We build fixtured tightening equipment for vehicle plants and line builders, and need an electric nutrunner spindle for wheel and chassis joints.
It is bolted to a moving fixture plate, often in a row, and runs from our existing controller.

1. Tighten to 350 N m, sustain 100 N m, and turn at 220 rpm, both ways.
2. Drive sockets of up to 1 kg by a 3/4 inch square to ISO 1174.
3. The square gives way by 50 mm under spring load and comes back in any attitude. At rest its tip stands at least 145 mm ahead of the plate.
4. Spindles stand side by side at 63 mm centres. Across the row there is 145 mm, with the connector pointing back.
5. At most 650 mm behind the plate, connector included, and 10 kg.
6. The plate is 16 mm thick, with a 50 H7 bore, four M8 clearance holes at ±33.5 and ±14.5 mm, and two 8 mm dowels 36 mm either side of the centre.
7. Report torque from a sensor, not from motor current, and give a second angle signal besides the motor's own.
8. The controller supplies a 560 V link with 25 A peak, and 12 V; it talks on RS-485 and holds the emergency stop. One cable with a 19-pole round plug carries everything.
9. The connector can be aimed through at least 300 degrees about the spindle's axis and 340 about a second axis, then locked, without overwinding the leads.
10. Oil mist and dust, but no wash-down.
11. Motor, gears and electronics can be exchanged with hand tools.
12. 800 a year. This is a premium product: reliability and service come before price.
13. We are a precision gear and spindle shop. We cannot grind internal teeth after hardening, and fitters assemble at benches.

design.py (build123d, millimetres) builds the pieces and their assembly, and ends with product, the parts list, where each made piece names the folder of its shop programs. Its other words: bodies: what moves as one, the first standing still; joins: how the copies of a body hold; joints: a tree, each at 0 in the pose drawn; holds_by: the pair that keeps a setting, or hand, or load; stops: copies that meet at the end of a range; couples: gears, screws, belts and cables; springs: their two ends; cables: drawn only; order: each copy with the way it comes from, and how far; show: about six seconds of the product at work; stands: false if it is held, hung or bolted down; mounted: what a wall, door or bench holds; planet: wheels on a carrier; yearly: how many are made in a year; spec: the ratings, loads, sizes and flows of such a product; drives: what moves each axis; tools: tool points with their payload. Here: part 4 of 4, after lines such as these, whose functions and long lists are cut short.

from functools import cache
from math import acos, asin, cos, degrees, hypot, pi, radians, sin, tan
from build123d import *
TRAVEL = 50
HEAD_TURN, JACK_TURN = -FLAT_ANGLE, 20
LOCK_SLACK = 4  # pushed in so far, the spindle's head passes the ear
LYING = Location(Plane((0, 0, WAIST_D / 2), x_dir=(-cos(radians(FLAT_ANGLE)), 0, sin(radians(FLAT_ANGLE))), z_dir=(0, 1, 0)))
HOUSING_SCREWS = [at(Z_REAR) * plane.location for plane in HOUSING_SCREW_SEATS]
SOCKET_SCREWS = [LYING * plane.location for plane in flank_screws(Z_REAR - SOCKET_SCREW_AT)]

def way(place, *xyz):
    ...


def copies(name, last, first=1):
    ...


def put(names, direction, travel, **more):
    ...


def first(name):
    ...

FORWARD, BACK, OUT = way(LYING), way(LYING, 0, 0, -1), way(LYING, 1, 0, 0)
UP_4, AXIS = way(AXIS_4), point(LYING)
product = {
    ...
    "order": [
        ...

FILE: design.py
        {"group": "swivel", "steps": [
            first("First head-1"), put("@sleeve", UP_4, 14), put("@jack", UP_4, 14),
            put("Earth lug-2", FORWARD, 35), put("Earth washer-2", FORWARD, 35), put("Earth screw-2", FORWARD, 40), put("@spindle", UP_4, 95),
            put("@rear", FORWARD, 26, aside={name: [-LOCK_SLACK * v for v in UP_4] for name in ("Lock spindle-1", "Spindle sleeve-1")}),
            put("Lock washer-1", UP_4, 14), put("Lock nut-1", UP_4, 14)]},
        put("Earth lug-1", BACK, 34),
        put("Earth washer-1", BACK, 34),
        put("Earth screw-1", BACK, 40),
        put(["Motor plug-1", "Resolver plug-1"], BACK, 10),
        put("@swivel", BACK, 45),
        *[put(f"Housing screw-{k + 1}", way(place), 14) for k, place in enumerate(HOUSING_SCREWS)],
        put("Sensor board-1", OUT, 12),
        put(copies("Board screw", 2), OUT, 14),
        put("Cap gasket-1", OUT, 10),
        {"group": "cover", "steps": [first("Front cap-1"), put("Bulkhead grommet-1", way(LYING, -1, 0, 0), 10), put("Cable tube-1", BACK, 12), put("Rear socket-1", BACK, 12)]},
        put("@cover", OUT, 30),
        put(copies("Cap screw", 2), OUT, 20),
        *[put(f"Socket screw-{k + 1}", way(place), 14) for k, place in enumerate(SOCKET_SCREWS)],
        put("Spring-1", FORWARD, 80),
        put("Output shaft-1", FORWARD, 80),
        put("Stop ring-1", FORWARD, 110),
        {"group": "nose", "steps": [first("Nose sleeve-1"), put("Mounting ring-1", BACK, 35), put(copies("Nose screw", 4), FORWARD, 16), put("Guide bush-1", FORWARD, 24), put("Wiper-1", FORWARD, 8), put("Housing seal-1", BACK, 8)]},
        put("@nose", FORWARD, 190),
        put(copies("Mounting screw", 4), FORWARD, 45),
    ],
    "show": [
        {"move": {"first swivel": 90, "second swivel head": 90 - JACK_TURN}, "seconds": 1},
        {"move": {"second swivel sleeve": 90}, "seconds": 0.7},
        {"move": {"telescope": TRAVEL}, "seconds": 0.8},
        {"move": {"output": 1080, "telescope": 15}, "seconds": 1.5, "steady": True},
        {"move": {"output": 1170}, "seconds": 1, "steady": True},
        {"move": {"telescope": 0}, "seconds": 0.5},
    ],
    "stands": False,
    "mounted": ["Front piece-1", "Mounting ring-1"],
    "spec": {"grams": 9200, "loads": [{"joint": "output", "newton_metres": 350}]},
}
